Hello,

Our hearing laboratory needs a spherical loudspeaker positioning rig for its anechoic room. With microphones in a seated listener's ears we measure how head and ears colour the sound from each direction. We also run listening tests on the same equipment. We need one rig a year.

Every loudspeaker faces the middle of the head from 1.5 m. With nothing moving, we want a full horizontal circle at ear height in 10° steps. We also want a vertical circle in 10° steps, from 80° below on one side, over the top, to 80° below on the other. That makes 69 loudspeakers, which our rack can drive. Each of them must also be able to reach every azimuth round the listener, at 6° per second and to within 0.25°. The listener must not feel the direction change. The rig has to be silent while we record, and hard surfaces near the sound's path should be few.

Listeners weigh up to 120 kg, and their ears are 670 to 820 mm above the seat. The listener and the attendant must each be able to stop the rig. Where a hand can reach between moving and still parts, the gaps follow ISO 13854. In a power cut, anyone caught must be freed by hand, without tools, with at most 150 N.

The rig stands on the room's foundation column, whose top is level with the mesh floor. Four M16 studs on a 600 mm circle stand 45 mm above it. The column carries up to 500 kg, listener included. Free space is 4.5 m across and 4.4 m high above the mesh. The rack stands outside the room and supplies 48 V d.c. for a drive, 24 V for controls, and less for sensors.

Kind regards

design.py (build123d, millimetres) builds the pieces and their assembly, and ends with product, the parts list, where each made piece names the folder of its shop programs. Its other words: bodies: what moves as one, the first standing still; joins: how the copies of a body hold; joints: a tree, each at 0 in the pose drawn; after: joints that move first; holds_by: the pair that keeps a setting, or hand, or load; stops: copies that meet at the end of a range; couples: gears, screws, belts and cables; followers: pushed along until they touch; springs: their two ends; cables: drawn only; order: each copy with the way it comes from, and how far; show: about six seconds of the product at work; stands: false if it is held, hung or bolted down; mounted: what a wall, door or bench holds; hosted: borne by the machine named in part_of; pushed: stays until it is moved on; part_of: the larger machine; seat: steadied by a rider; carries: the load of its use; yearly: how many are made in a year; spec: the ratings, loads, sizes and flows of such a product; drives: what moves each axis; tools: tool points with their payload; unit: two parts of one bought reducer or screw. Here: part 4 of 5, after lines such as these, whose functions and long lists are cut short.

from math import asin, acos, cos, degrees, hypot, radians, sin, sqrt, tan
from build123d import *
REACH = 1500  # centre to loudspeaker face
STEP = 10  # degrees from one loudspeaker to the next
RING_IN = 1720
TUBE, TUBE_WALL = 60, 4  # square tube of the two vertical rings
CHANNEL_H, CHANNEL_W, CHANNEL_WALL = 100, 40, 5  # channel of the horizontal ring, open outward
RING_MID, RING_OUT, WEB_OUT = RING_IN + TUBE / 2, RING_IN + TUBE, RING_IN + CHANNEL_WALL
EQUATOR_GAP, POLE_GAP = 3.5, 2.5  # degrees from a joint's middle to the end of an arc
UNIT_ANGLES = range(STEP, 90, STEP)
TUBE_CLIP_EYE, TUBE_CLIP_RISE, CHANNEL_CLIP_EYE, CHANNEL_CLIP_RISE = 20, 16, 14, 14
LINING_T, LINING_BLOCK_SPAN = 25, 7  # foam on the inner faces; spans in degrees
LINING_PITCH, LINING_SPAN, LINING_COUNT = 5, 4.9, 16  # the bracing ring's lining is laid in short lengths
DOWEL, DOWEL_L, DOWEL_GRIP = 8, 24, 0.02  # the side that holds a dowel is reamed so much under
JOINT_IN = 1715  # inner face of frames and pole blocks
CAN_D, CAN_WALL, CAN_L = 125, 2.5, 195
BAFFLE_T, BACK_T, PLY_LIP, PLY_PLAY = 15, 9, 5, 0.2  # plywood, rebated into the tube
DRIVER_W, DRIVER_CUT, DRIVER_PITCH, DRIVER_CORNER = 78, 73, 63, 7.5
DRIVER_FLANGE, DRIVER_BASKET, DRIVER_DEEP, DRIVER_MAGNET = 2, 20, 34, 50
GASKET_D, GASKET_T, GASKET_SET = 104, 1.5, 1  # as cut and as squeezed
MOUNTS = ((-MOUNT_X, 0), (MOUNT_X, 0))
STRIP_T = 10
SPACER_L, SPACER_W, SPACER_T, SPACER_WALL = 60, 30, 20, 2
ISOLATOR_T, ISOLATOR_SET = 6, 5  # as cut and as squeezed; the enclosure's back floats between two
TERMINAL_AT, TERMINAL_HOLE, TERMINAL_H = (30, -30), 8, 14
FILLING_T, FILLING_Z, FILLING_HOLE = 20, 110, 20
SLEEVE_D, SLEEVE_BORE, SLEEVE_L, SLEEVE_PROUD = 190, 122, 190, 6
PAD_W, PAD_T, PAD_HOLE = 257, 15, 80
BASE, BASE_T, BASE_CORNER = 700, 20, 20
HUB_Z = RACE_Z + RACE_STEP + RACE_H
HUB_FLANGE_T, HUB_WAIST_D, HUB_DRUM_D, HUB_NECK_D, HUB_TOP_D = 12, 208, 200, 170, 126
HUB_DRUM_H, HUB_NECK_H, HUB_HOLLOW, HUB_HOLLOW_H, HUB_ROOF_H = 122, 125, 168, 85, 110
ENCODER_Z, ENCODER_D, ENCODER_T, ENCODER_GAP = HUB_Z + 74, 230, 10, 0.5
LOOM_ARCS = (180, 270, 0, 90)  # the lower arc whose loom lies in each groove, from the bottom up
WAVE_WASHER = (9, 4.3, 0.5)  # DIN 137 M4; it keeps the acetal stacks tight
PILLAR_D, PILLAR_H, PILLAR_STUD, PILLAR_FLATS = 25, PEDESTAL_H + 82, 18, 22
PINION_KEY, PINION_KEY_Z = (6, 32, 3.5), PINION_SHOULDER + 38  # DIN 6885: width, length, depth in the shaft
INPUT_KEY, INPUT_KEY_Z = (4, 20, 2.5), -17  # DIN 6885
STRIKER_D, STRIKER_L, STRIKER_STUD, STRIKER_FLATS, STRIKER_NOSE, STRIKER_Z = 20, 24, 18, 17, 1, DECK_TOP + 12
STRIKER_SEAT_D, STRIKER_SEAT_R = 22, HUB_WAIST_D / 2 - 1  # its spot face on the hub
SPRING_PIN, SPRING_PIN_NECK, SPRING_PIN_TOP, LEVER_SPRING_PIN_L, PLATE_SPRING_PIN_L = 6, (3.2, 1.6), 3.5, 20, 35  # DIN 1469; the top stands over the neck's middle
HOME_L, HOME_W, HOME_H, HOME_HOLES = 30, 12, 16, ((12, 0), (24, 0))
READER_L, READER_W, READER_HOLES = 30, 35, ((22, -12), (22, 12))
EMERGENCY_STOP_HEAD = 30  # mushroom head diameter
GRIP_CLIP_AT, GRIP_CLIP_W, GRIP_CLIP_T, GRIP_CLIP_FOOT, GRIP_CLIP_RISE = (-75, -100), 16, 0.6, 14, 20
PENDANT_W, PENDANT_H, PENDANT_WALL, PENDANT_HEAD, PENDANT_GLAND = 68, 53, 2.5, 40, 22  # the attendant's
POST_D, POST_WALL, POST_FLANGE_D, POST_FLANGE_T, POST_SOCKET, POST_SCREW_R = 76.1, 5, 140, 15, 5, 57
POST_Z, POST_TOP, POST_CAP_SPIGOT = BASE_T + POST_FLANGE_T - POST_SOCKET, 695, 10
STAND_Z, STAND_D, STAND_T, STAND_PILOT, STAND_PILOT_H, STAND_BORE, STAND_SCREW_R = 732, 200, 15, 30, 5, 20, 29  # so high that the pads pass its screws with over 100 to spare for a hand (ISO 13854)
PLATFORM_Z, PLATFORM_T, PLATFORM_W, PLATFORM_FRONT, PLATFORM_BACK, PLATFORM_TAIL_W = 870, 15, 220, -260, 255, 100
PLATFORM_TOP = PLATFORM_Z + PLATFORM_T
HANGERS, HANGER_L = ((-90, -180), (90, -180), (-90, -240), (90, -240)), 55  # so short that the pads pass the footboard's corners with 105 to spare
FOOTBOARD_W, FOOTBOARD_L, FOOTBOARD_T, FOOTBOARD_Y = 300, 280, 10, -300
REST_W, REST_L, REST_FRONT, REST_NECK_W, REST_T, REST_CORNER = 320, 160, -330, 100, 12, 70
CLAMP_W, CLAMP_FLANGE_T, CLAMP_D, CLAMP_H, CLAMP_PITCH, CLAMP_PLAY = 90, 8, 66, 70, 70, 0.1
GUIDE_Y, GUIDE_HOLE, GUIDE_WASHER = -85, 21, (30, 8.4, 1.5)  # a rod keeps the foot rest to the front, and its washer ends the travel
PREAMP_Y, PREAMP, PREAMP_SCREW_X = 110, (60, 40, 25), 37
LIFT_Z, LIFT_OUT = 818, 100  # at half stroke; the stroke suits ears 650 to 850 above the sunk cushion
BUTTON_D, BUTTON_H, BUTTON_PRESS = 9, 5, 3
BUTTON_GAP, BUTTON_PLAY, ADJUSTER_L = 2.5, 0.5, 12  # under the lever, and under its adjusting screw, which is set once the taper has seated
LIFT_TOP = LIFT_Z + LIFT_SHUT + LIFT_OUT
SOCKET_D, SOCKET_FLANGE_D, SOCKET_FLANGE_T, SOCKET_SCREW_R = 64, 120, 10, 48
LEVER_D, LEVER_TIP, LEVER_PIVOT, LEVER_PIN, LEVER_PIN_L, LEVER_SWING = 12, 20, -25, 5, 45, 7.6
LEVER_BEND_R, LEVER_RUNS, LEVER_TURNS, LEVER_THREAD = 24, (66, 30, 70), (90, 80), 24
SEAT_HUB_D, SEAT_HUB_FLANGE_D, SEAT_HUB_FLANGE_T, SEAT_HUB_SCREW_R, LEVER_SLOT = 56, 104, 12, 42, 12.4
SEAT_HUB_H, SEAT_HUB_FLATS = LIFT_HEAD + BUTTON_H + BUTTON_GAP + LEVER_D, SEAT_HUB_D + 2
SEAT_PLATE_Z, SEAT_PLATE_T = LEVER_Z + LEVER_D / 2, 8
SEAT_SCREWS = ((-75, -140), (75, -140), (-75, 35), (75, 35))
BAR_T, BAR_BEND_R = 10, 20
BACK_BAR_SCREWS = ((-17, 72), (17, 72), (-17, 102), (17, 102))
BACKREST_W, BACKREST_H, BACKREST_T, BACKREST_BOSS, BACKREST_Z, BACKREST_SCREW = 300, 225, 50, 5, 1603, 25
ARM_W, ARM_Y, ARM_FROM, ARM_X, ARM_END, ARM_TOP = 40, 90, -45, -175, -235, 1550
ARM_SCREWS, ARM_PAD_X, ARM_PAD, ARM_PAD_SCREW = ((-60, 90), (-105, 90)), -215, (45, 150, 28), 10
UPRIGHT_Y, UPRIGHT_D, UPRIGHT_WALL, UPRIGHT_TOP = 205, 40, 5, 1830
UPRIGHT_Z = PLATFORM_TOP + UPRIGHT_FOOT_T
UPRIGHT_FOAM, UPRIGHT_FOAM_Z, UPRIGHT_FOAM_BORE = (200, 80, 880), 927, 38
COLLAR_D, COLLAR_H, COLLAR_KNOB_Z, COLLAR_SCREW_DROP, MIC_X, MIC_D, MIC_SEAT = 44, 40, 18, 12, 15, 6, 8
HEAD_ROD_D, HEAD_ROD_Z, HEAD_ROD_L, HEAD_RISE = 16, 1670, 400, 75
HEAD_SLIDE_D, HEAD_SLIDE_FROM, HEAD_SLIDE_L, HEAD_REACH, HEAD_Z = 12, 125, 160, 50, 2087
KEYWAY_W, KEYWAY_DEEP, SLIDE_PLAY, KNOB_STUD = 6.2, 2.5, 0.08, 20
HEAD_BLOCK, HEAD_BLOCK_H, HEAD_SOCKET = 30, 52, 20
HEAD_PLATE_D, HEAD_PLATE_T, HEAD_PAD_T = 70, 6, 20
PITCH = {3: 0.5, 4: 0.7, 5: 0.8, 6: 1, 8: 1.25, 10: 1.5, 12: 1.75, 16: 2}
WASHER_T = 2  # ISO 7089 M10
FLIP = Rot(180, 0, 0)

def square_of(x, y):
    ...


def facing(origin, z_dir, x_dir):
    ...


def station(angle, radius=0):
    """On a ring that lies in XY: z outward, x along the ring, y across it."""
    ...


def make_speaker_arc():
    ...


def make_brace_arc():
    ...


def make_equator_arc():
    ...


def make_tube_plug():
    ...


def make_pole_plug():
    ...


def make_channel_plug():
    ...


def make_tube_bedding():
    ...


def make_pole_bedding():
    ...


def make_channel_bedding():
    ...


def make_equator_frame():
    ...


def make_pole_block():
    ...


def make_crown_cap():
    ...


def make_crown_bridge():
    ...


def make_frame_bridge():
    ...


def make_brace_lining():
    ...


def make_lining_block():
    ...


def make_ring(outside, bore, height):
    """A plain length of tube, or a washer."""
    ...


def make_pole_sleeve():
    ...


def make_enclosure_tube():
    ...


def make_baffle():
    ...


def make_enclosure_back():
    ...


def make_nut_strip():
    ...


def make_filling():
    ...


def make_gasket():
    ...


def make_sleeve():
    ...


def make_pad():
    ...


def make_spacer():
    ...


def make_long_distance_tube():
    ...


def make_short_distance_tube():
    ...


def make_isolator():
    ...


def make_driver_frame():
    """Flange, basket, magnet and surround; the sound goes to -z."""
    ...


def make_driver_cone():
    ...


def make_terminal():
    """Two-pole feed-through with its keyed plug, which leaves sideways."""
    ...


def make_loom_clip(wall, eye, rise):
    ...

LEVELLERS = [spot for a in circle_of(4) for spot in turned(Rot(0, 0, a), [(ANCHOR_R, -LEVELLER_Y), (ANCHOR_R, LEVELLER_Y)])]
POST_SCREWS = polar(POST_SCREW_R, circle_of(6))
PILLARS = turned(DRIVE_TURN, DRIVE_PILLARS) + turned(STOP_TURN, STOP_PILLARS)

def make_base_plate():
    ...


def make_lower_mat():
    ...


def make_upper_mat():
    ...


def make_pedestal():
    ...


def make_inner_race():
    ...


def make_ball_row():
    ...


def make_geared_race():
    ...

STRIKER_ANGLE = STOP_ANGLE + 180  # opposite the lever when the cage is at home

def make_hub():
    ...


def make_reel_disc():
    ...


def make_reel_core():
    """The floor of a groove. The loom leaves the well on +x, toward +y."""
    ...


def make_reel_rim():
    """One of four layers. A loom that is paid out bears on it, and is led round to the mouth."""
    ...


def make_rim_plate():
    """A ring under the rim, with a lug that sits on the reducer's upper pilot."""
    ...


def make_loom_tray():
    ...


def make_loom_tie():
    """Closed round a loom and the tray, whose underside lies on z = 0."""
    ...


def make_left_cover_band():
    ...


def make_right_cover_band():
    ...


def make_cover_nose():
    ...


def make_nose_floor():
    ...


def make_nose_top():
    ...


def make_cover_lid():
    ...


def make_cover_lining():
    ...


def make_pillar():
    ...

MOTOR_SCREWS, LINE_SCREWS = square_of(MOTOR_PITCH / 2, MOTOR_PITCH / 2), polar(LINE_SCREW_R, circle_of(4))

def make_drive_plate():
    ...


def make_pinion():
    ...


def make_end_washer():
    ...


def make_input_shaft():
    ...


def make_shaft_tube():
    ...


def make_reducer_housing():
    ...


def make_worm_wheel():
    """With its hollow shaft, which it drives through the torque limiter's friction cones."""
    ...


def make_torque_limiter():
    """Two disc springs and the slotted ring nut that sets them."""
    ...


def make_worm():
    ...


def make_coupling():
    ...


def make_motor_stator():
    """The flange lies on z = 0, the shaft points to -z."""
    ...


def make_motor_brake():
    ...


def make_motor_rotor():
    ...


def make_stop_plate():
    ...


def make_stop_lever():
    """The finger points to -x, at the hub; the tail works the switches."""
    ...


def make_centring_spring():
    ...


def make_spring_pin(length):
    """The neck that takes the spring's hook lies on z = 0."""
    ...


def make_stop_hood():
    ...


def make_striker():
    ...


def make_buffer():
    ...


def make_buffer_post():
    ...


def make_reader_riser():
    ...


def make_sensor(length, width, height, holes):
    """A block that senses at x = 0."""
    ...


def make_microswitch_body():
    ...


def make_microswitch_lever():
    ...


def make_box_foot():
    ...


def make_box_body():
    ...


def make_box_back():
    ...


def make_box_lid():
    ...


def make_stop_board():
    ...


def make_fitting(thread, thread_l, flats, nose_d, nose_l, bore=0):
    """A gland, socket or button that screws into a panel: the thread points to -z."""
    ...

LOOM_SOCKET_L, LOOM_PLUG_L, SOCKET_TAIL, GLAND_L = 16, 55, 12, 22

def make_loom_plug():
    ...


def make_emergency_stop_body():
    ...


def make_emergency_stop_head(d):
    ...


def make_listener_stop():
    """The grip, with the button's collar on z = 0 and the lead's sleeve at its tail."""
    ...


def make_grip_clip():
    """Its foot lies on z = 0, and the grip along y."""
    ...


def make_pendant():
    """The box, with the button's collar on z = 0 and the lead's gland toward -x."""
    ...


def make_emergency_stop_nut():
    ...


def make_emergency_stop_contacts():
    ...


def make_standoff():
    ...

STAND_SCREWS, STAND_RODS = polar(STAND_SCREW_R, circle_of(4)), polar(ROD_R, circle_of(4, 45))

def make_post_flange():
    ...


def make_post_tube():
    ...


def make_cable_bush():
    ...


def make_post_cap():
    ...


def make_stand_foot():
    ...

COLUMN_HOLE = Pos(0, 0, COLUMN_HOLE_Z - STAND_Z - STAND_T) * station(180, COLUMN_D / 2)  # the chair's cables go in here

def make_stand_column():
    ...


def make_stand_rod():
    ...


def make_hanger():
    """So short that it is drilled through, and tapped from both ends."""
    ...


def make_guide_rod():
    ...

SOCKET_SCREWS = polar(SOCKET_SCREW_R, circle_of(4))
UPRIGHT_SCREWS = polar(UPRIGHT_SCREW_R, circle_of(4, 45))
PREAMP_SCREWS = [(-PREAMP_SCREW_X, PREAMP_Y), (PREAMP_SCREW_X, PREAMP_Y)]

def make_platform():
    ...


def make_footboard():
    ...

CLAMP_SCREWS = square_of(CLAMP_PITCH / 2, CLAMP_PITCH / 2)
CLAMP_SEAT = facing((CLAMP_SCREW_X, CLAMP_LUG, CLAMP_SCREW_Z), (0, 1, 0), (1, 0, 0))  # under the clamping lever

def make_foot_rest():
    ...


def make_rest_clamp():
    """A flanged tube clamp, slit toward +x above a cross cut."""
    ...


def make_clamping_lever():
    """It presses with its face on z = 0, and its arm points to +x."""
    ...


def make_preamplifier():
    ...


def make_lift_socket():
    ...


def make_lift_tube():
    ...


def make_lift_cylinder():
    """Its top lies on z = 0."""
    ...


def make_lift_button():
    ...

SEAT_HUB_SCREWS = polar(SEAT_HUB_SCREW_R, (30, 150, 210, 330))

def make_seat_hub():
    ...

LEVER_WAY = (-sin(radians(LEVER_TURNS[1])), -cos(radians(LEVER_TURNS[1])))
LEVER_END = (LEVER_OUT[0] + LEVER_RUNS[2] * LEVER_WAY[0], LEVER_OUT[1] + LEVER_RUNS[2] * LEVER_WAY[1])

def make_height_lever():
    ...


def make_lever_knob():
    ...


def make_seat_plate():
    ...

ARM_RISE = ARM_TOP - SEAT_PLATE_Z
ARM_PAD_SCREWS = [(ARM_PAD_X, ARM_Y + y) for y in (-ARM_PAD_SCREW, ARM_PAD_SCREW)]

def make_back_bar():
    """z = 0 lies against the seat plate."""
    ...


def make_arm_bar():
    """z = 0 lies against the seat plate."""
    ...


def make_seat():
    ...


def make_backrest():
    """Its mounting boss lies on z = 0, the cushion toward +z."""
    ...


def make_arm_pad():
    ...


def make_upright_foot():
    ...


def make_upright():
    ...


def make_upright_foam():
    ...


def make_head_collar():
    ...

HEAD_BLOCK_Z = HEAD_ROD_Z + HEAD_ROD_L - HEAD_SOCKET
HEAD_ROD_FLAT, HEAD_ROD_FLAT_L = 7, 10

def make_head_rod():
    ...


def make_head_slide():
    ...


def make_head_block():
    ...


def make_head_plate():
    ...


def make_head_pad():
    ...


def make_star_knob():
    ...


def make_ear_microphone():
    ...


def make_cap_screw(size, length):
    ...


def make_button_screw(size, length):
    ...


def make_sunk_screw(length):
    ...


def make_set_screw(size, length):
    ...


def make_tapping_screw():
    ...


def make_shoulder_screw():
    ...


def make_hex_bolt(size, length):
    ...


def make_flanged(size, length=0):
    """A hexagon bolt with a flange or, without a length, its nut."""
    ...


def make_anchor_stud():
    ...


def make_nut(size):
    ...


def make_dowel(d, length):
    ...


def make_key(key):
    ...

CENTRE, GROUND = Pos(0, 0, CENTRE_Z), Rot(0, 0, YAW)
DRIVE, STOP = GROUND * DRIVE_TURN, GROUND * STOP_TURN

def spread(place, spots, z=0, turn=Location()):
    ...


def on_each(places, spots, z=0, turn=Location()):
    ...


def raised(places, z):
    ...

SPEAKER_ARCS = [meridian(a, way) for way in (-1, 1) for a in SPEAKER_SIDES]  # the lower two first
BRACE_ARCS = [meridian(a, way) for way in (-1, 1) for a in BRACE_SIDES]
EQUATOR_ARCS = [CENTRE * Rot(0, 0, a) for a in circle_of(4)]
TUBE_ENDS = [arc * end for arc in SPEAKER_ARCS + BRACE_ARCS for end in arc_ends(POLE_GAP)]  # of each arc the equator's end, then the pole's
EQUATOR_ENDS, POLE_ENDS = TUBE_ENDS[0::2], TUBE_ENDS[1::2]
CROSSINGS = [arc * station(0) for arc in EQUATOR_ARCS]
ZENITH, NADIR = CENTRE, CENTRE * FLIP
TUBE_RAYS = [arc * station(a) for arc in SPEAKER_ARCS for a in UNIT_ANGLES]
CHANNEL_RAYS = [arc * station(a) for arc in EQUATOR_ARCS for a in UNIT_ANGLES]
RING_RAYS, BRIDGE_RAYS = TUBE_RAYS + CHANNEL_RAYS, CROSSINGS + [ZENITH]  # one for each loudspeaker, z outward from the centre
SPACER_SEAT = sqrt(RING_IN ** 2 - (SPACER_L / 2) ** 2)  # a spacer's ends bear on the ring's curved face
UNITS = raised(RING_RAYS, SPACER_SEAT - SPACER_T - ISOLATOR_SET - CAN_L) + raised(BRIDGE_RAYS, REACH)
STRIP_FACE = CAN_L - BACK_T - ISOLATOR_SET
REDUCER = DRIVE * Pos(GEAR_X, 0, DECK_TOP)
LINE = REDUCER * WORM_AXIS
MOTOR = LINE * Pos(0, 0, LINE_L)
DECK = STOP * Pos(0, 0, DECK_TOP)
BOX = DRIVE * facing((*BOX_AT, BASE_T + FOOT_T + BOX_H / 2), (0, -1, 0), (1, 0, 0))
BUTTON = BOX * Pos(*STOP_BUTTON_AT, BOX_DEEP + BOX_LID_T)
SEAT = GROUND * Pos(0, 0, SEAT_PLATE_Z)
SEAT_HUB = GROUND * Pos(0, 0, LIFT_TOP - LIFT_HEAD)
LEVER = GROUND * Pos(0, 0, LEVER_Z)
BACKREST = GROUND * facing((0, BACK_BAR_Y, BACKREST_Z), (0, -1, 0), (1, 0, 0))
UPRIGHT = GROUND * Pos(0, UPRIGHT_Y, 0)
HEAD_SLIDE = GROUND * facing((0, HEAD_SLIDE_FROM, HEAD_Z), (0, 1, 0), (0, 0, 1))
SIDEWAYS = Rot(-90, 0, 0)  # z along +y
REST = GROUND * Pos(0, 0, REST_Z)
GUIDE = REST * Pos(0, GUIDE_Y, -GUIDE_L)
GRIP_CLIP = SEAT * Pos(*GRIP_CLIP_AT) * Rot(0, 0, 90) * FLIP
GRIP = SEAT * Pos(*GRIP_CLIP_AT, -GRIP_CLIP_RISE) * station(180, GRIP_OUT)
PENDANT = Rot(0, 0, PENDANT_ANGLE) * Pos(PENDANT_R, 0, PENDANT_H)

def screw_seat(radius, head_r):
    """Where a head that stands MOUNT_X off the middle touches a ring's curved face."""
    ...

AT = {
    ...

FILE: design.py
    "Brace lining": [arc * Rot(0, 0, (90 + EQUATOR_GAP - POLE_GAP - LINING_SPAN) / 2 + (k - (LINING_COUNT - 1) / 2) * LINING_PITCH) for arc in BRACE_ARCS for k in range(LINING_COUNT)],
    "Lining block": [arc * Rot(0, 0, a + (STEP - LINING_BLOCK_SPAN) / 2) for arc in SPEAKER_ARCS for a in UNIT_ANGLES[:-1]],
    "Pole sleeve": raised([NADIR], REACH - SLEEVE_PROUD),
    # loudspeaker units
    "Enclosure tube": raised(UNITS, PLY_LIP),
    "Baffle": UNITS,
    "Enclosure back": raised(UNITS, CAN_L),
    "Nut strip": raised(UNITS, STRIP_FACE - STRIP_T),
    "Terminal": on_each(UNITS, [TERMINAL_AT], CAN_L),
    "Filling": raised(UNITS, FILLING_Z),
    "Gasket": raised(UNITS, -GASKET_T),
    "Driver frame": raised(UNITS, -GASKET_SET),
    "Driver cone": raised(UNITS, -GASKET_SET),
    "Driver screw": on_each(UNITS, square_of(DRIVER_PITCH / 2, DRIVER_PITCH / 2), -GASKET_SET - DRIVER_FLANGE, FLIP),
    "Sleeve": raised(UNITS, -SLEEVE_PROUD),
    "Pad": raised(UNITS + raised([NADIR], REACH), -SLEEVE_PROUD - PAD_T),
    "Spacer": raised(RING_RAYS, SPACER_SEAT - SPACER_T),
    "Isolator": raised(raised(UNITS, CAN_L) + raised(UNITS, STRIP_FACE), -(ISOLATOR_T - ISOLATOR_SET) / 2),
    "Long distance tube": on_each(UNITS[:len(RING_RAYS)], MOUNTS, STRIP_FACE),
    "Short distance tube": on_each(UNITS[len(RING_RAYS):], MOUNTS, STRIP_FACE),
    "Ring mount screw": on_each(TUBE_RAYS, MOUNTS, screw_seat(RING_IN + TUBE_WALL, 5)) + on_each(CHANNEL_RAYS, MOUNTS, screw_seat(WEB_OUT, 5)),
    "Bridge mount screw": on_each(BRIDGE_RAYS, MOUNTS, JOINT_IN),
    # post and platform
    "Post flange": [GROUND * Pos(0, 0, BASE_T)],
    "Post tube": [GROUND * Pos(0, 0, POST_Z)],
    "Post cap": [GROUND * Pos(0, 0, POST_TOP)],
    "Post screw": spread(GROUND, POST_SCREWS, BASE_T + POST_FLANGE_T),
    "Cable bush": [GROUND * Pos(0, 0, STAND_Z + STAND_T) * COLUMN_HOLE],
    "Stand foot": [GROUND * Pos(0, 0, STAND_Z)],
    "Stand column": [GROUND * Pos(0, 0, STAND_Z + STAND_T)],
    "Stand rod": spread(GROUND, STAND_RODS, STAND_Z + STAND_T),
    "Stand screw": spread(GROUND, STAND_SCREWS, STAND_Z + STAND_T),
    "Lower rod screw": spread(GROUND, STAND_RODS, STAND_Z, FLIP) + spread(GROUND, HANGERS, PLATFORM_Z - HANGER_L - FOOTBOARD_T, FLIP),
    "Upper rod screw": spread(GROUND, STAND_RODS + list(HANGERS), PLATFORM_TOP),
    "Platform": [GROUND * Pos(0, 0, PLATFORM_Z)],
    "Hanger": spread(GROUND, HANGERS, PLATFORM_Z - HANGER_L),
    "Footboard": [GROUND * Pos(0, FOOTBOARD_Y, PLATFORM_Z - HANGER_L - FOOTBOARD_T)],
    "Preamplifier": [GROUND * Pos(0, PREAMP_Y, PLATFORM_TOP)],
    "Preamplifier screw": spread(GROUND, PREAMP_SCREWS, PLATFORM_TOP + 2),
    "Foot rest": [REST],
    "Rest clamp": [REST * Pos(0, 0, REST_T)],
    "Rest clamp screw": spread(REST, CLAMP_SCREWS, REST_T + CLAMP_FLANGE_T),
    "Clamping lever": [REST * Pos(0, 0, REST_T) * CLAMP_SEAT],
    "Guide rod": [GUIDE],
    "Guide washer": [GUIDE * FLIP],
    "Guide screw": [GUIDE * FLIP * Pos(0, 0, GUIDE_WASHER[2])],
    "Rest screw": [REST * Pos(0, GUIDE_Y, REST_T)],
    # chair
    "Lift socket": [GROUND * Pos(0, 0, PLATFORM_TOP)],
    "Socket screw": spread(GROUND, SOCKET_SCREWS, PLATFORM_TOP + SOCKET_FLANGE_T),
    "Lift tube": [GROUND * Pos(0, 0, LIFT_Z)],
    "Lift cylinder": [GROUND * Pos(0, 0, LIFT_TOP)],
    "Lift button": [GROUND * Pos(0, 0, LIFT_TOP)],
    "Seat hub": [SEAT_HUB],
    "Height lever": [LEVER],
    "Lever pin": [LEVER * Pos(LEVER_PIVOT, -SEAT_HUB_FLATS / 2, 0) * SIDEWAYS],
    "Adjusting screw": [GROUND * Pos(0, 0, LIFT_TOP + BUTTON_H + BUTTON_PLAY + ADJUSTER_L)],
    "Lever knob": [LEVER * facing((LEVER_END[0], 0, LEVER_END[1]), (LEVER_WAY[0], 0, LEVER_WAY[1]), (0, 1, 0)) * Pos(0, 0, -LEVER_THREAD)],
    "Seat plate": [SEAT],
    "Seat hub screw": spread(SEAT, SEAT_HUB_SCREWS, -SEAT_HUB_FLANGE_T, FLIP),
    "Back bar": [SEAT],
    "Arm bar": [SEAT],
    "Bar screw": spread(SEAT, BACK_BAR_SCREWS + ARM_SCREWS, -BAR_T, FLIP),
    "Seat": [SEAT * Pos(0, 0, SEAT_PLATE_T)],
    "Backrest": [BACKREST],
    "Arm pad": [SEAT * Pos(ARM_PAD_X, ARM_Y, ARM_RISE)],
    "Cushion screw": spread(SEAT, SEAT_SCREWS, 0, FLIP) + spread(BACKREST, [(0, -BACKREST_SCREW), (0, BACKREST_SCREW)], -BAR_T, FLIP) + spread(SEAT, ARM_PAD_SCREWS, ARM_RISE - BAR_T, FLIP),
    "Grip clip": [GRIP_CLIP],
    "Grip clip screw": [GRIP_CLIP * Pos(0, 0, GRIP_CLIP_T)],
    "Listener stop": [GRIP],
    "Listener stop head": [GRIP],
    # upright and head support
    "Upright foot": [UPRIGHT * Pos(0, 0, PLATFORM_TOP)],
    "Upright": [UPRIGHT * Pos(0, 0, UPRIGHT_Z)],
    "Upright screw": spread(UPRIGHT, UPRIGHT_SCREWS, UPRIGHT_Z),
    "Upright foam": [UPRIGHT * Pos(0, 0, UPRIGHT_FOAM_Z)],
    "Head collar": [UPRIGHT * Pos(0, 0, UPRIGHT_TOP)],
    "Collar screw": [UPRIGHT * Pos(0, 0, UPRIGHT_TOP - COLLAR_SCREW_DROP) * station(90, UPRIGHT_D / 2)],
    "Ear microphone": spread(UPRIGHT, [(-MIC_X, 0), (MIC_X, 0)], UPRIGHT_TOP + COLLAR_H),
    "Head rod": [UPRIGHT * Pos(0, 0, HEAD_ROD_Z) * Rot(0, 0, 90)],
    "Head block": [UPRIGHT * Pos(0, 0, HEAD_BLOCK_Z)],
    "Head block screw": [UPRIGHT * Pos(0, 0, HEAD_BLOCK_Z + HEAD_SOCKET / 2) * station(90, HEAD_ROD_FLAT + 8)],
    "Head slide": [HEAD_SLIDE],
    "Head plate": [HEAD_SLIDE * FLIP],
    "Head plate screw": [HEAD_SLIDE * FLIP * Pos(0, 0, HEAD_PLATE_T)],
    "Head pad": [HEAD_SLIDE * FLIP * Pos(0, 0, HEAD_PLATE_T)],
    "Star knob": [UPRIGHT * Pos(0, 0, UPRIGHT_TOP + COLLAR_KNOB_Z) * station(90, HEAD_ROD_D / 2 - KEYWAY_DEEP + KNOB_STUD),
                  UPRIGHT * Pos(0, 0, HEAD_Z + HEAD_SLIDE_D / 2 - KEYWAY_DEEP + KNOB_STUD)],
}


def placed(name, piece):
    return [place * piece for place in AT[name]]


if __name__ == "__main__":
    assembly = Compound(children=[
        *placed("Base plate", make_base_plate()),  # Base plate
        *placed("Anchor washer", make_ring(30, 17, 3)),  # Anchor washer
        *placed("Anchor stud", make_anchor_stud()),  # Anchor stud
        *placed("Anchor nut", make_nut(16)),  # Anchor nut
        *placed("Levelling screw", make_hex_bolt(12, 35)),  # Levelling screw
        *placed("Levelling nut", make_nut(12)),  # Levelling nut
        *placed("Lower mat", make_lower_mat()),  # Lower mat
        *placed("Upper mat", make_upper_mat()),  # Upper mat
        *placed("Pedestal", make_pedestal()),  # Pedestal
        *placed("Pedestal screw", make_cap_screw(10, 25)),  # Pedestal screw
        *placed("Pedestal dowel", make_dowel(DOWEL, DOWEL_L)),  # Pedestal dowel
        *placed("Pillar", make_pillar()),  # Pillar
        *placed("Pillar washer", make_ring(20, 10.5, WASHER_T)),  # Pillar washer
        *placed("Pillar screw", make_cap_screw(10, 25)),  # Pillar screw
        *placed("Slewing inner race", make_inner_race()),  # Slewing inner race
        *placed("Slewing ball row", make_ball_row()),  # Slewing ball row
        *placed("Slewing geared race", make_geared_race()),  # Slewing geared race
        *placed("Race screw", make_cap_screw(10, 50)),  # Race screw
        *placed("Hub", make_hub()),  # Hub
        *placed("Hub screw", make_cap_screw(10, 25)),  # Hub screw
        *placed("Left cover band", make_left_cover_band()),  # Left cover band
        *placed("Right cover band", make_right_cover_band()),  # Right cover band
        *placed("Cover nose", make_cover_nose()),  # Cover nose
        *placed("Nose floor", make_nose_floor()),  # Nose floor
        *placed("Nose top", make_nose_top()),  # Nose top
        *placed("Nose screw", make_button_screw(4, 10)),  # Nose screw
        *placed("Cover lid", make_cover_lid()),  # Cover lid
        *placed("Cover lining", make_cover_lining()),  # Cover lining
        *placed("Cover screw", make_button_screw(4, 10)),  # Cover screw
        *placed("Striker", make_striker()),  # Striker
        *placed("Encoder ring", make_ring(ENCODER_D, HUB_DRUM_D, ENCODER_T)),  # Encoder ring
        *placed("Reel disc", make_reel_disc()),  # Reel disc
        *placed("Reel core", make_reel_core()),  # Reel core
        *placed("Loom tray", make_loom_tray()),  # Loom tray
        *placed("Tray washer", make_ring(*WAVE_WASHER)),  # Tray washer
        *placed("Tray screw", make_cap_screw(4, 100)),  # Tray screw
        *placed("Loom tie", make_loom_tie()),  # Loom tie
        *placed("Rim plate", make_rim_plate()),  # Rim plate
        *placed("Rim plate screw", make_cap_screw(6, 16)),  # Rim plate screw
        *placed("Reel rim", make_reel_rim()),  # Reel rim
        *placed("Rim washer", make_ring(*WAVE_WASHER)),  # Rim washer
        *placed("Rim screw", make_cap_screw(4, 90)),  # Rim screw
        *placed("Drive plate", make_drive_plate()),  # Drive plate
        *placed("Reducer housing", make_reducer_housing()),  # Reducer housing
        *placed("Reducer wheel", make_worm_wheel()),  # Reducer wheel
        *placed("Reducer worm", make_worm()),  # Reducer worm
        *placed("Reducer limiter", make_torque_limiter()),  # Reducer limiter
        *placed("Reducer screw", make_sunk_screw(20)),  # Reducer screw
        *placed("Pinion", make_pinion()),  # Pinion
        *placed("Pinion key", make_key(PINION_KEY)),  # Pinion key
        *placed("End washer", make_end_washer()),  # End washer
        *placed("End screw", make_button_screw(6, 16)),  # End screw
        *placed("Input shaft", make_input_shaft()),  # Input shaft
        *placed("Input key", make_key(INPUT_KEY)),  # Input key
        *placed("Coupling", make_coupling()),  # Coupling
        *placed("Coupling screw", make_set_screw(4, 8)),  # Coupling screw
        *placed("Shaft tube", make_shaft_tube()),  # Shaft tube
        *placed("Shaft tube screw", make_cap_screw(5, 20)),  # Shaft tube screw
        *placed("Motor stator", make_motor_stator()),  # Motor stator
        *placed("Motor brake", make_motor_brake()),  # Motor brake
        *placed("Motor rotor", make_motor_rotor()),  # Motor rotor
        *placed("Motor screw", make_cap_screw(5, 12)),  # Motor screw
        *placed("Stop plate", make_stop_plate()),  # Stop plate
        *placed("Pivot washer", make_ring(20, 10.5, WASHER_T)),  # Pivot washer
        *placed("Stop lever", make_stop_lever()),  # Stop lever
        *placed("Lever spring pin", make_spring_pin(LEVER_SPRING_PIN_L)),  # Lever spring pin
        *placed("Plate spring pin", make_spring_pin(PLATE_SPRING_PIN_L)),  # Plate spring pin
        *placed("Centring spring", make_centring_spring()),  # Centring spring
        *placed("Pivot screw", make_shoulder_screw()),  # Pivot screw
        *placed("Buffer", make_buffer()),  # Buffer
        *placed("Buffer post", make_buffer_post()),  # Buffer post
        *placed("Buffer washer", make_ring(20, 10.5, WASHER_T)),  # Buffer washer
        *placed("Buffer screw", make_cap_screw(10, 25)),  # Buffer screw
        *placed("Overtravel switch", make_microswitch_body()),  # Overtravel switch
        *placed("Switch lever", make_microswitch_lever()),  # Switch lever
        *placed("Switch screw", make_cap_screw(3, 16)),  # Switch screw
        *placed("Home sensor", make_sensor(HOME_L, HOME_W, HOME_H, HOME_HOLES)),  # Home sensor
        *placed("Home screw", make_cap_screw(3, 25)),  # Home screw
        *placed("Reader riser", make_reader_riser()),  # Reader riser
        *placed("Encoder reader", make_sensor(READER_L, READER_W, ENCODER_T, READER_HOLES)),  # Encoder reader
        *placed("Reader screw", make_cap_screw(3, 50)),  # Reader screw
        *placed("Stop hood", make_stop_hood()),  # Stop hood
        *placed("Hood screw", make_button_screw(4, 10)),  # Hood screw
        *placed("Box body", make_box_body()),  # Box body
        *placed("Box back", make_box_back()),  # Box back
        *placed("Box lid", make_box_lid()),  # Box lid
        *placed("Box foot", make_box_foot()),  # Box foot
        *placed("Box body screw", make_sunk_screw(12)),  # Box body screw
        *placed("Box foot screw", make_sunk_screw(20)),  # Box foot screw
        *placed("Box back screw", make_cap_screw(3, 12)),  # Box back screw
        *placed("Box lid screw", make_button_screw(3, 8)),  # Box lid screw
        *placed("Standoff", make_standoff()),  # Standoff
        *placed("Stop board", make_stop_board()),  # Stop board
        *placed("Board screw", make_button_screw(3, 6)),  # Board screw
        *placed("Cable gland", make_fitting(12, 8, 15, 16.7, GLAND_L, bore=6.5)),  # Cable gland
        *placed("Control socket", make_fitting(16, SOCKET_TAIL, 18, 12, 13)),  # Control socket
        *placed("Motor socket", make_fitting(16, SOCKET_TAIL, 18, 12, 13)),  # Motor socket
        *placed("Signal socket", make_fitting(16, SOCKET_TAIL, 18, 12, 13)),  # Signal socket
        *placed("Earth screw", make_cap_screw(5, 8)),  # Earth screw
        *placed("Earth washer", make_ring(10, 5.3, 1)),  # Earth washer
        *placed("Loom socket", make_fitting(25, SOCKET_TAIL, 29, 24, LOOM_SOCKET_L)),  # Loom socket
        *placed("Loom plug", make_loom_plug()),  # Loom plug
        *placed("Stop button", make_emergency_stop_body()),  # Stop button
        *placed("Stop button head", make_emergency_stop_head(EMERGENCY_STOP_HEAD)),  # Stop button head
        *placed("Stop button nut", make_emergency_stop_nut()),  # Stop button nut
        *placed("Stop button contacts", make_emergency_stop_contacts()),  # Stop button contacts
        *placed("Pendant stop", make_pendant()),  # Pendant stop
        *placed("Pendant stop head", make_emergency_stop_head(PENDANT_HEAD)),  # Pendant stop head
        *placed("Pole block", make_pole_block()),  # Pole block
        *placed("Pole screw", make_cap_screw(10, 80)),  # Pole screw
        *placed("Crown cap", make_crown_cap()),  # Crown cap
        *placed("Crown bridge", make_crown_bridge()),  # Crown bridge
        *placed("Crown screw", make_cap_screw(10, 130)),  # Crown screw
        *placed("Speaker arc", make_speaker_arc()),  # Speaker arc
        *placed("Brace arc", make_brace_arc()),  # Brace arc
        *placed("Equator arc", make_equator_arc()),  # Equator arc
        *placed("Tube plug", make_tube_plug()),  # Tube plug
        *placed("Pole plug", make_pole_plug()),  # Pole plug
        *placed("Channel plug", make_channel_plug()),  # Channel plug
        *placed("Tube bedding", make_tube_bedding()),  # Tube bedding
        *placed("Pole bedding", make_pole_bedding()),  # Pole bedding
        *placed("Channel bedding", make_channel_bedding()),  # Channel bedding
        *placed("Tube bolt", make_flanged(8, 70)),  # Tube bolt
        *placed("Pole bolt", make_flanged(10, 75)),  # Pole bolt
        *placed("Pole nut", make_flanged(10)),  # Pole nut
        *placed("Channel bolt", make_flanged(8, 110)),  # Channel bolt
        *placed("Arc nut", make_flanged(8)),  # Arc nut
        *placed("Flange screw", make_cap_screw(8, 25)),  # Flange screw
        *placed("Flange dowel", make_dowel(DOWEL, DOWEL_L)),  # Flange dowel
        *placed("Equator frame", make_equator_frame()),  # Equator frame
        *placed("Frame bridge", make_frame_bridge()),  # Frame bridge
        *placed("Bridge screw", make_cap_screw(6, 25)),  # Bridge screw
        *placed("Tube clip", make_loom_clip(TUBE_WALL, TUBE_CLIP_EYE, TUBE_CLIP_RISE)),  # Tube clip
        *placed("Channel clip", make_loom_clip(CHANNEL_WALL, CHANNEL_CLIP_EYE, CHANNEL_CLIP_RISE)),  # Channel clip
        *placed("Brace lining", make_brace_lining()),  # Brace lining
        *placed("Lining block", make_lining_block()),  # Lining block
        *placed("Pole sleeve", make_pole_sleeve()),  # Pole sleeve
        *placed("Enclosure tube", make_enclosure_tube()),  # Enclosure tube
        *placed("Baffle", make_baffle()),  # Baffle
        *placed("Enclosure back", make_enclosure_back()),  # Enclosure back
        *placed("Nut strip", make_nut_strip()),  # Nut strip
        *placed("Terminal", make_terminal()),  # Terminal
        *placed("Filling", make_filling()),  # Filling
        *placed("Gasket", make_gasket()),  # Gasket
        *placed("Driver frame", make_driver_frame()),  # Driver frame
        *placed("Driver cone", make_driver_cone()),  # Driver cone
        *placed("Driver screw", make_tapping_screw()),  # Driver screw
        *placed("Sleeve", make_sleeve()),  # Sleeve
        *placed("Pad", make_pad()),  # Pad
        *placed("Spacer", make_spacer()),  # Spacer
        *placed("Isolator", make_isolator()),  # Isolator
        *placed("Long distance tube", make_long_distance_tube()),  # Long distance tube
        *placed("Short distance tube", make_short_distance_tube()),  # Short distance tube
        *placed("Ring mount screw", make_cap_screw(6, 55)),  # Ring mount screw
        *placed("Bridge mount screw", make_cap_screw(6, 45)),  # Bridge mount screw
        *placed("Post flange", make_post_flange()),  # Post flange
        *placed("Post tube", make_post_tube()),  # Post tube
        *placed("Post cap", make_post_cap()),  # Post cap
        *placed("Post screw", make_cap_screw(10, 30)),  # Post screw
        *placed("Cable bush", make_cable_bush()),  # Cable bush
        *placed("Stand foot", make_stand_foot()),  # Stand foot
        *placed("Stand column", make_stand_column()),  # Stand column
        *placed("Stand rod", make_stand_rod()),  # Stand rod
        *placed("Stand screw", make_cap_screw(8, 30)),  # Stand screw
        *placed("Lower rod screw", make_cap_screw(8, 30)),  # Lower rod screw
        *placed("Upper rod screw", make_cap_screw(8, 30)),  # Upper rod screw
        *placed("Platform", make_platform()),  # Platform
        *placed("Hanger", make_hanger()),  # Hanger
        *placed("Footboard", make_footboard()),  # Footboard
        *placed("Preamplifier", make_preamplifier()),  # Preamplifier
        *placed("Preamplifier screw", make_cap_screw(4, 10)),  # Preamplifier screw
        *placed("Foot rest", make_foot_rest()),  # Foot rest
        *placed("Rest clamp", make_rest_clamp()),  # Rest clamp
        *placed("Rest clamp screw", make_cap_screw(8, 20)),  # Rest clamp screw
        *placed("Clamping lever", make_clamping_lever()),  # Clamping lever
        *placed("Guide rod", make_guide_rod()),  # Guide rod
        *placed("Guide washer", make_ring(*GUIDE_WASHER)),  # Guide washer
        *placed("Guide screw", make_cap_screw(8, 20)),  # Guide screw
        *placed("Rest screw", make_cap_screw(8, 30)),  # Rest screw
        *placed("Lift socket", make_lift_socket()),  # Lift socket
        *placed("Socket screw", make_cap_screw(8, 20)),  # Socket screw
        *placed("Lift tube", make_lift_tube()),  # Lift tube
        *placed("Lift cylinder", make_lift_cylinder()),  # Lift cylinder
        *placed("Lift button", make_lift_button()),  # Lift button
        *placed("Seat hub", make_seat_hub()),  # Seat hub
        *placed("Height lever", make_height_lever()),  # Height lever
        *placed("Lever pin", make_dowel(LEVER_PIN, LEVER_PIN_L)),  # Lever pin

        *placed("Adjusting screw", make_set_screw(5, ADJUSTER_L)),  # Adjusting screw
        *placed("Lever knob", make_lever_knob()),  # Lever knob
        *placed("Seat plate", make_seat_plate()),  # Seat plate
        *placed("Seat hub screw", make_cap_screw(6, 20)),  # Seat hub screw
        *placed("Back bar", make_back_bar()),  # Back bar
        *placed("Arm bar", make_arm_bar()),  # Arm bar
        *placed("Bar screw", make_cap_screw(6, 16)),  # Bar screw
        *placed("Seat", make_seat()),  # Seat
        *placed("Backrest", make_backrest()),  # Backrest
        *placed("Arm pad", make_arm_pad()),  # Arm pad
        *placed("Cushion screw", make_cap_screw(6, 20)),  # Cushion screw
        *placed("Grip clip", make_grip_clip()),  # Grip clip
        *placed("Grip clip screw", make_button_screw(4, 8)),  # Grip clip screw
        *placed("Listener stop", make_listener_stop()),  # Listener stop
        *placed("Listener stop head", make_emergency_stop_head(EMERGENCY_STOP_HEAD)),  # Listener stop head
        *placed("Upright foot", make_upright_foot()),  # Upright foot
        *placed("Upright", make_upright()),  # Upright
        *placed("Upright screw", make_cap_screw(6, 20)),  # Upright screw
        *placed("Upright foam", make_upright_foam()),  # Upright foam
        *placed("Head collar", make_head_collar()),  # Head collar
        *placed("Collar screw", make_button_screw(5, 10)),  # Collar screw
        *placed("Ear microphone", make_ear_microphone()),  # Ear microphone
        *placed("Head rod", make_head_rod()),  # Head rod
        *placed("Head block", make_head_block()),  # Head block
        *placed("Head block screw", make_set_screw(6, 8)),  # Head block screw
        *placed("Head slide", make_head_slide()),  # Head slide
        *placed("Head plate", make_head_plate()),  # Head plate
        *placed("Head plate screw", make_sunk_screw(16)),  # Head plate screw
        *placed("Head pad", make_head_pad()),  # Head pad
        *placed("Star knob", make_star_knob()),  # Star knob
    ])


# ================================================================ the product
def point(place, xyz=(0, 0, 0)):
    return [round(v, 3) for v in (place * Pos(*xyz)).position]


def way(place, xyz=(0, 0, 1)):
    return [round(v, 6) + 0.0 for v in ((place * Pos(*xyz)).position - place.position).normalized()]


def copies(*names):
    return [f"{name}-{k + 1}" for name in names for k in range(len(AT[name]))]


def share(index, count):
    """The numbers of the copies that belong to one of several like places."""
    return range(index * count, (index + 1) * count)


def put(name, numbers=None, side=(0, 0, 1), travel=120):
    """Steps that bring copies in from a side given in their own axes; those that come the same way share a step."""
    steps = {}
    for k in range(len(AT[name])) if numbers is None else numbers:
        steps.setdefault(tuple(way(AT[name][k], side)), []).append(f"{name}-{k + 1}")
    return [{"put": names, "from": list(direction), "travel": travel} for direction, names in steps.items()]


def put_unit(names, place, side=(0, 0, 1), travel=120):
    """The parts of one bought unit."""
    return [{"put": names, "from": way(place, side), "travel": travel}]


def group(name, steps, place=None, side=(0, 0, 1), travel=150):
    """What is built aside, and then brought in if a place is given."""
    return [{"group": name, "steps": steps}] + (put_unit(["@" + name], place, side, travel) if place else [])


def inside(steps, exit_way=(1400, -1400, 0)):
    """What stands within the cage comes in through one of its eight openings."""
    return [{"put": step["put"], "path": [[step["travel"] * v for v in step["from"]], list(exit_way)]} if "put" in step else step for step in steps]


BELOW, OVERHEAD = (0, 0, -1), (1400, -1400, 1400)


def splice_steps(kind, nut, number, first_nut=0):
    bedding = [{"put": [f"{kind} bedding-{number + 1}"], "in_place": "poured"}]
    return put(f"{kind} plug", [number], BELOW) + bedding + put(f"{kind} bolt", share(number, 2), travel=130) + put(nut, share(first_nut + number, 2), travel=30)


def tube_arc_steps(k):
    return put("Speaker arc" if k < 4 else "Brace arc", [k % 4]) + splice_steps("Tube", "Arc nut", k) + splice_steps("Pole", "Pole nut", k)


def equator_arc_steps(k):
    return put("Equator arc", [k]) + [step for end in share(k, 2) for step in splice_steps("Channel", "Arc nut", end, len(EQUATOR_ENDS))]


def flange_screws(ends):
    return [step for end in ends for step in put("Flange screw", share(end, 4), travel=30)]


def flange_dowels(ends, side):
    return [step for end in ends for step in put("Flange dowel", share(end, 2), side, 30)]


def between_flanges():
    """The shaft tube's screws come in from the side."""
    return [{"put": [name], "path": [[30 * v for v in way(LINE)], [60 * v for v in way(LINE, (x, y, 0))]]} for name, (x, y) in zip(copies("Shaft tube screw"), LINE_SCREWS)]


def unit_steps(k):
    steps = put("Enclosure back", [k]) + put("Isolator", [len(UNITS) + k], BELOW, 30) + put("Nut strip", [k], BELOW, 30) + put("Terminal", [k], travel=30) + put("Enclosure tube", [k], BELOW, 30)
    steps += put("Filling", [k], BELOW, 140) + put("Baffle", [k], BELOW, 30) + put("Gasket", [k], BELOW, 10)
    steps += put_unit([f"Driver frame-{k + 1}", f"Driver cone-{k + 1}"], UNITS[k], BELOW, 50) + put("Driver screw", share(k, 4), travel=20)
    steps += put("Sleeve", [k], BELOW, 200) + put("Pad", [k], BELOW, 20) + put("Isolator", [k], travel=20)
    if k < len(RING_RAYS):
        return steps + put("Long distance tube", share(k, 2), travel=30) + put("Spacer", [k], travel=30)
    return steps + put("Short distance tube", share(k - len(RING_RAYS), 2), travel=30)


LOWER_ARCS, UPPER_ARCS, TOP_UNIT = (0, 1, 4, 5), (2, 3, 6, 7), len(UNITS) - 1
ORDER = [
    *put("Anchor stud"), *put("Base plate"), *put("Levelling nut"), *put("Levelling screw"), *put("Anchor washer"), *put("Anchor nut"),
    *group("post", put("Post flange") + put("Post tube") + put("Post cap"), GROUND), *put("Post screw"),
    *put("Pedestal", travel=750), *put("Pedestal dowel"), *put("Pedestal screw"),
    *put_unit(copies("Slewing inner race", "Slewing ball row", "Slewing geared race"), GROUND, travel=760), *put("Race screw"),
    *put("Hub", travel=710), *put("Hub screw"),
    *group("left cover", put("Cover lid", [0]) + put("Left cover band", side=BELOW) + put("Cover lining", [0], BELOW), DRIVE, travel=750),
    *group("right cover", put("Cover lid", [1]) + put("Right cover band", side=BELOW) + put("Cover lining", [1]), DRIVE, travel=750),
    *put("Cover screw", travel=15), *put("Pillar", travel=30), *put("Lower mat", travel=750), *put("Upper mat", travel=750),
    *put("Striker", travel=20), *put("Encoder ring", travel=600),
    *group("box", put("Box back") + put("Box body") + put("Box back screw") + put("Box foot", side=BELOW) + put("Box body screw")
           + put("Standoff") + put("Stop board") + put("Board screw") + put("Cable gland")
           + put("Control socket") + put("Motor socket") + put("Signal socket") + put("Earth washer") + put("Earth screw") + put("Loom socket"), GROUND, travel=300),
    *put("Box foot screw", travel=280),
    *group("lid", put("Box lid") + put_unit(copies("Stop button", "Stop button head"), BUTTON) + put("Stop button nut", side=BELOW) + put("Stop button contacts", side=BELOW), BOX), *put("Box lid screw", travel=20),
    *group("input", put("Input shaft") + put("Input key") + put("Coupling") + put("Coupling screw", [0])),
    *group("nose", put("Cover nose") + put("Nose floor", side=BELOW) + put("Nose top")),
    *group("keyed pinion", put("Pinion") + put("Pinion key")),
    *group("drive", put("Drive plate") + put_unit(copies("Reducer housing", "Reducer wheel", "Reducer worm", "Reducer limiter"), REDUCER) + put("Reducer screw")
           + put_unit(["@keyed pinion"], REDUCER, BELOW) + put("End washer") + put("End screw") + put_unit(["@nose"], REDUCER, BELOW) + put("Nose screw") + put_unit(["@input"], LINE)
           + put("Shaft tube", travel=170) + between_flanges() + put_unit(copies("Motor stator", "Motor brake", "Motor rotor"), MOTOR)
           + put("Motor screw") + put("Coupling screw", [1]), GROUND, travel=250),
    *put("Pillar washer", range(4)), *put("Pillar screw", range(4)),
    *group("stop", put("Stop plate") + put("Plate spring pin") + put("Pivot washer") + put("Stop lever") + put("Lever spring pin") + put("Pivot screw")
           + put("Buffer post") + put("Buffer") + put("Buffer washer") + put("Buffer screw")
           + put_unit(copies("Overtravel switch", "Switch lever"), DECK) + put("Switch screw") + put("Home sensor") + put("Home screw") + put("Reader riser") + put("Encoder reader") + put("Reader screw")),
    {"put": ["@stop"], "path": [[0, 0, 5], [150 * v for v in way(STOP, (1, 0, 0))]]},
    *put("Pillar washer", range(4, 7)), *put("Pillar screw", range(4, 7)), *put("Centring spring", side=(0, 1, 0), travel=30),
    *put("Stop hood", side=(1, 0, 0), travel=300), *put("Hood screw", travel=15),
    *put("Rim plate", travel=550), *put("Rim plate screw"), *[step for k in range(len(LOOM_ARCS)) for step in put("Reel rim", [k], travel=550)], *put("Rim washer"), *put("Rim screw"),
    *[step for k in range(len(LOOM_ARCS)) for name in ("Reel disc", "Reel core") for step in put(name, [k], travel=550)],  # each loom is laid in before the next disc
    *put("Loom tray", travel=500), *put("Tray washer"), *put("Tray screw"), {"put": copies("Loom tie"), "in_place": "tied"},
    *group("lower pole", put("Pole block", [0]) + flange_dowels([2 * k + 1 for k in LOWER_ARCS], BELOW), GROUND, travel=450), *put("Pole screw"),
    *[step for k in LOWER_ARCS for step in group(f"arc {k + 1}", tube_arc_steps(k), TUBE_ENDS[2 * k + 1], travel=60) + flange_screws([2 * k + 1])],
    *[step for k, arc in enumerate((4, 0, 5, 1)) for step in group(f"frame {k + 1}", put("Equator frame", [k]) + put("Frame bridge", [k], BELOW) + put("Bridge screw", share(k, 2)), GROUND)
      + flange_dowels([2 * arc], (0, 0, 1)) + flange_screws([2 * arc])],
    *[step for k in range(4) for step in group(f"equator {k + 1}", equator_arc_steps(k), EQUATOR_ARCS[k], (1, 1, 0), 300)
      + flange_dowels(share(8 + k, 2), (0, 0, 1)) + flange_screws(share(8 + k, 2))],
    *[step for k in UPPER_ARCS for step in group(f"arc {k + 1}", tube_arc_steps(k))],
    *group("dome", put("Pole block", [1]) + flange_dowels([2 * k + 1 for k in UPPER_ARCS], BELOW)
           + [step for k in UPPER_ARCS for step in put_unit([f"@arc {k + 1}"], TUBE_ENDS[2 * k + 1], travel=60) + flange_screws([2 * k + 1])], GROUND),
    *flange_dowels([2 * k for k in UPPER_ARCS], (0, 0, 1)), *flange_screws([2 * k for k in UPPER_ARCS]),
    *put("Tube clip", travel=20), *put("Channel clip", travel=60), *put("Lining block", side=(-1, 0, 0), travel=60), *put("Brace lining", side=(-1, 0, 0), travel=60),
    *put("Pole sleeve", side=BELOW, travel=380), *put("Pad", [len(UNITS)], BELOW, 160),
    *inside(group("top unit", unit_steps(TOP_UNIT) + put("Crown bridge") + put("Bridge mount screw", share(4, 2)), ZENITH, BELOW, REACH), OVERHEAD),
    *put("Crown cap"), *put("Crown screw"),
    *[step for k in range(4) for step in inside(group(f"frame unit {k + 1}", unit_steps(len(RING_RAYS) + k), CROSSINGS[k], BELOW, REACH), OVERHEAD) + put("Bridge mount screw", share(k, 2))],
    *[step for k, ray in enumerate(RING_RAYS) for step in group(f"unit {k + 1}", unit_steps(k), ray, BELOW, 260) + put("Ring mount screw", share(k, 2))],
    *inside([*group("stand", put("Stand foot") + put("Stand column") + put("Cable bush", travel=15) + put("Stand rod") + put("Lower rod screw", range(4)), GROUND), *put("Stand screw", travel=300),
             *group("deck", put("Footboard") + put("Hanger") + put("Lower rod screw", range(4, 8)) + put("Platform") + put("Upper rod screw", range(4, 8)), GROUND, travel=300),
             *put("Upper rod screw", range(4)), *put("Lift socket"), *put("Socket screw", travel=140), *put("Preamplifier"), *put("Preamplifier screw")]),
    *group("upright", put("Upright foot") + put("Upright")),
    *inside(put_unit(["@upright"], GROUND, travel=60), (1400, 1400, 0)), *inside(put("Upright screw", travel=950), OVERHEAD), *inside(put("Upright foam", travel=920), OVERHEAD),
    *inside([*put_unit(copies("Lift tube", "Lift cylinder", "Lift button"), GROUND),
             *group("foot rest", put("Foot rest") + put("Rest clamp") + put("Rest clamp screw") + put("Clamping lever"), GROUND, travel=400)]),
    *group("guide", put("Guide rod") + put("Guide washer") + put("Guide screw")),
    {"put": ["@guide"], "path": [[0, 0, -40], [45 * v for v in way(GROUND, (0, -1, 0))], [250 * v for v in way(GROUND, (1, 0, 0))], [1400, -1400, 0]]}, *put("Rest screw", travel=40),
    *inside([*group("chair", put("Seat hub") + put("Height lever") + put("Lever pin", side=BELOW) + put("Lever knob") + put("Seat plate") + put("Seat hub screw") + put("Back bar", side=BELOW)
                    + put("Arm bar", side=BELOW) + put("Bar screw") + put("Backrest") + put("Arm pad") + put("Cushion screw", range(4, 8)) + put("Grip clip") + put("Grip clip screw"), GROUND, travel=80)]),
    *put("Adjusting screw", travel=30), *inside(put("Seat", travel=30)), *inside(put("Cushion screw", (0, 1, 3), travel=30)),
    *inside(put("Cushion screw", [2], travel=30), (-1400, -1400, 0)), *put_unit(copies("Listener stop", "Listener stop head"), GRIP),
    *put("Head collar"), *put("Collar screw"), *put("Ear microphone"),
    *put("Head rod", travel=220), *put("Star knob", [0]), *put("Head block"), *put("Head block screw"),
    *inside(group("head pad", put("Head slide") + put("Head plate") + put("Head plate screw") + put("Head pad"), HEAD_SLIDE, BELOW), OVERHEAD), *put("Star knob", [1]),
    *put("Loom plug", travel=30), *put_unit(copies("Pendant stop", "Pendant stop head"), PENDANT),
]


def male(d, start, end, pitch=None):
    return {"male": True, "d": d, "pitch": pitch or PITCH[d], "from": list(start), "to": list(end)}


def female(d, start, end, pitch=None):
    return {**male(d, start, end, pitch), "male": False}


def tapped_at(d, spots, z0, z1):
    return [female(d, (x, y, z0), (x, y, z1)) for x, y in spots]


def made(material, finish, **more):
    return {"material": material, "finish": finish, **more}


def bought(name, material, finish, grams, **more):
    return {"bought": name, "material": material, "finish": finish, "grams": grams, **more}


ALLOY, EXTRUSION = "aluminium 6061-T6", "aluminium 6063-T6"
STEEL, CHAIR_STEEL, TURNING_STEEL, TOUGH_STEEL = "mild steel S235", "structural steel S355", "free-cutting steel 11SMnPb30", "alloy steel 42CrMo4"
SILVER, ZINC, CREAM, CREAM_PAINT, BLUE_PAINT, BLACK = "aluminium", "zinc steel", "#e9ddc3 foam", "#ddd3bd paint", "#3c4d63 paint", "black plastic"
SLEWING_RING = "four-point slewing bearing 150 x 306 x 50, preloaded, sealed, external gear m3 z100, 5 kN m"
WORM_REDUCER = "worm gearbox size 40, 100:1, 29 N m, hollow shaft 18, input IEC 63 B14, with friction torque limiter set to 40 N m"
BRAKE_MOTOR = "NEMA 23 stepper motor 1.9 N m, 2.8 A, with spring-applied brake 1 N m 24 V 9 W and hand release"
RING_ENCODER = "magnetic encoder ring and reader 230, bore 200, 92160 steps, 5 V"
GAS_LIFT = "non-rotating lockable chair gas spring DIN 4550, 50/28, stroke 200, 350 to 550 mm"
LOUDSPEAKER = "8 cm full-range driver, paper cone, ferrite magnet, 8 ohm, 10 W"
MICROSWITCH = "lever microswitch V3, roller lever 25 mm, 5 A 250 V"
STOP_BUTTON = "emergency stop button 22 mm, 30 mm head, twist release, 2 NC"
GRIP_STOP = "hand-held emergency stop button, grip 30, 30 mm head, twist release, 2 NC"
PENDANT_STOP = "hand-held emergency stop pendant 68 x 68, with lead gland, 40 mm head, 2 NC"

MADE = {
    "Base plate": made(ALLOY, CREAM_PAINT, threads=tapped_at(10, PILLARS, BASE_T, 0) + tapped_at(12, LEVELLERS, BASE_T, 0)),
    "Lower mat": made("foam", CREAM), "Upper mat": made("foam", CREAM),
    "Pedestal": made(STEEL, ZINC),
    "Pillar": made(TURNING_STEEL, ZINC, threads=[male(10, (0, 0, -3), (0, 0, -PILLAR_STUD))]),
    "Hub": made(ALLOY, "#45443f anodised aluminium", threads=[female(12, *[point(Pos(0, 0, STRIKER_Z - HUB_Z) * station(STRIKER_ANGLE, r)) for r in (STRIKER_SEAT_R, HUB_HOLLOW / 2)])]),
    **{name: made("steel DC01", BLUE_PAINT) for name in ("Left cover band", "Right cover band", "Cover lid", "Cover nose", "Nose floor", "Nose top")},
    "Cover lining": made("foam", "grey foam"),
    "Striker": made(TOUGH_STEEL, "blackened steel", threads=[male(12, (0, 0, -3.5), (0, 0, -STRIKER_STUD))]),
    "Drive plate": made(STEEL, ZINC), "Pinion": made(TOUGH_STEEL, "steel"), "End washer": made(TURNING_STEEL, ZINC),
    "Input shaft": made("steel C45", "steel"), "Shaft tube": made(ALLOY, SILVER),
    "Stop plate": made(STEEL, ZINC), "Stop lever": made("steel C45", "blackened steel"), "Buffer": made("TPU", "#b8792a plastic"), "Buffer post": made(TURNING_STEEL, ZINC),
    "Reader riser": made(ALLOY, SILVER),
    "Box body": made(EXTRUSION, SILVER), "Box back": made(ALLOY, SILVER), "Box foot": made(ALLOY, SILVER),
    "Box lid": made("aluminium 5052-H32", SILVER), "Stop board": made("FR4", "green"),
    "Pole block": made(ALLOY, "#8d8c86 anodised aluminium"), "Crown cap": made(ALLOY, "#8d8c86 anodised aluminium"), "Crown bridge": made(ALLOY, SILVER),
    "Speaker arc": made(EXTRUSION, SILVER), "Brace arc": made(EXTRUSION, SILVER), "Equator arc": made(EXTRUSION, SILVER),
    "Tube plug": made(ALLOY, SILVER), "Pole plug": made(ALLOY, SILVER), "Channel plug": made(ALLOY, SILVER),
    "Equator frame": made(ALLOY, "#8d8c86 anodised aluminium"), "Frame bridge": made(ALLOY, "#8d8c86 anodised aluminium"),
    "Brace lining": made("foam", CREAM), "Lining block": made("foam", CREAM), "Pole sleeve": made("foam", CREAM),
    "Enclosure tube": made("PVC", BLACK), "Baffle": made("plywood", "black paint"), "Enclosure back": made("plywood", "black paint"), "Nut strip": made(ALLOY, SILVER),
    "Filling": made("foam", "white foam"), "Gasket": made("foam", "black foam"), "Sleeve": made("foam", CREAM), "Pad": made("foam", "#ddd0a8 foam"),
    "Spacer": made(EXTRUSION, SILVER), "Isolator": made("rubber NR", "black rubber"),
    "Post flange": made(STEEL, ZINC), "Post tube": made(STEEL, ZINC), "Post cap": made(STEEL, ZINC),
    "Stand foot": made(ALLOY, SILVER), "Stand column": made(ALLOY, SILVER), "Stand rod": made(ALLOY, SILVER),
    "Platform": made(ALLOY, "#77756c anodised aluminium"), "Hanger": made(ALLOY, SILVER), "Footboard": made(ALLOY, "#77756c anodised aluminium"),
    "Lift socket": made("steel C45", "blackened steel"), "Seat hub": made("steel C45", ZINC),
    "Height lever": made(CHAIR_STEEL, "chrome", threads=[male(LEVER_D, (LEVER_END[0], 0, LEVER_END[1]), point(LEVER.inverse() * AT["Lever knob"][0]))]),
    "Lever knob": made("acetal (POM)", BLACK, threads=[female(LEVER_D, (0, 0, 0), (0, 0, LEVER_THREAD + 2))]),
    "Seat plate": made(CHAIR_STEEL, "black paint"), "Back bar": made(CHAIR_STEEL, CREAM_PAINT), "Arm bar": made(CHAIR_STEEL, "chrome"),
    "Upright foot": made(ALLOY, SILVER), "Upright": made(ALLOY, SILVER), "Upright foam": made("foam", CREAM),
    "Head collar": made(ALLOY, SILVER), "Head rod": made(TOUGH_STEEL, "chrome"), "Head block": made(ALLOY, SILVER),
    "Head slide": made(TOUGH_STEEL, "chrome"), "Head plate": made(ALLOY, SILVER), "Head pad": made("foam", "dark grey foam"),
    "Long distance tube": made(EXTRUSION, SILVER), "Short distance tube": made(EXTRUSION, SILVER), "Loom tray": made("acetal (POM)", BLACK),
    "Centring spring": made("spring steel", "steel"), "Stop hood": made("aluminium 5052-H32", SILVER),
    "Foot rest": made(ALLOY, "#45443f anodised aluminium"), "Guide rod": made(ALLOY, SILVER),
    **{name: made("acetal (POM)", BLACK) for name in ("Reel disc", "Reel core", "Reel rim")}, "Rim plate": made(ALLOY, SILVER),
}
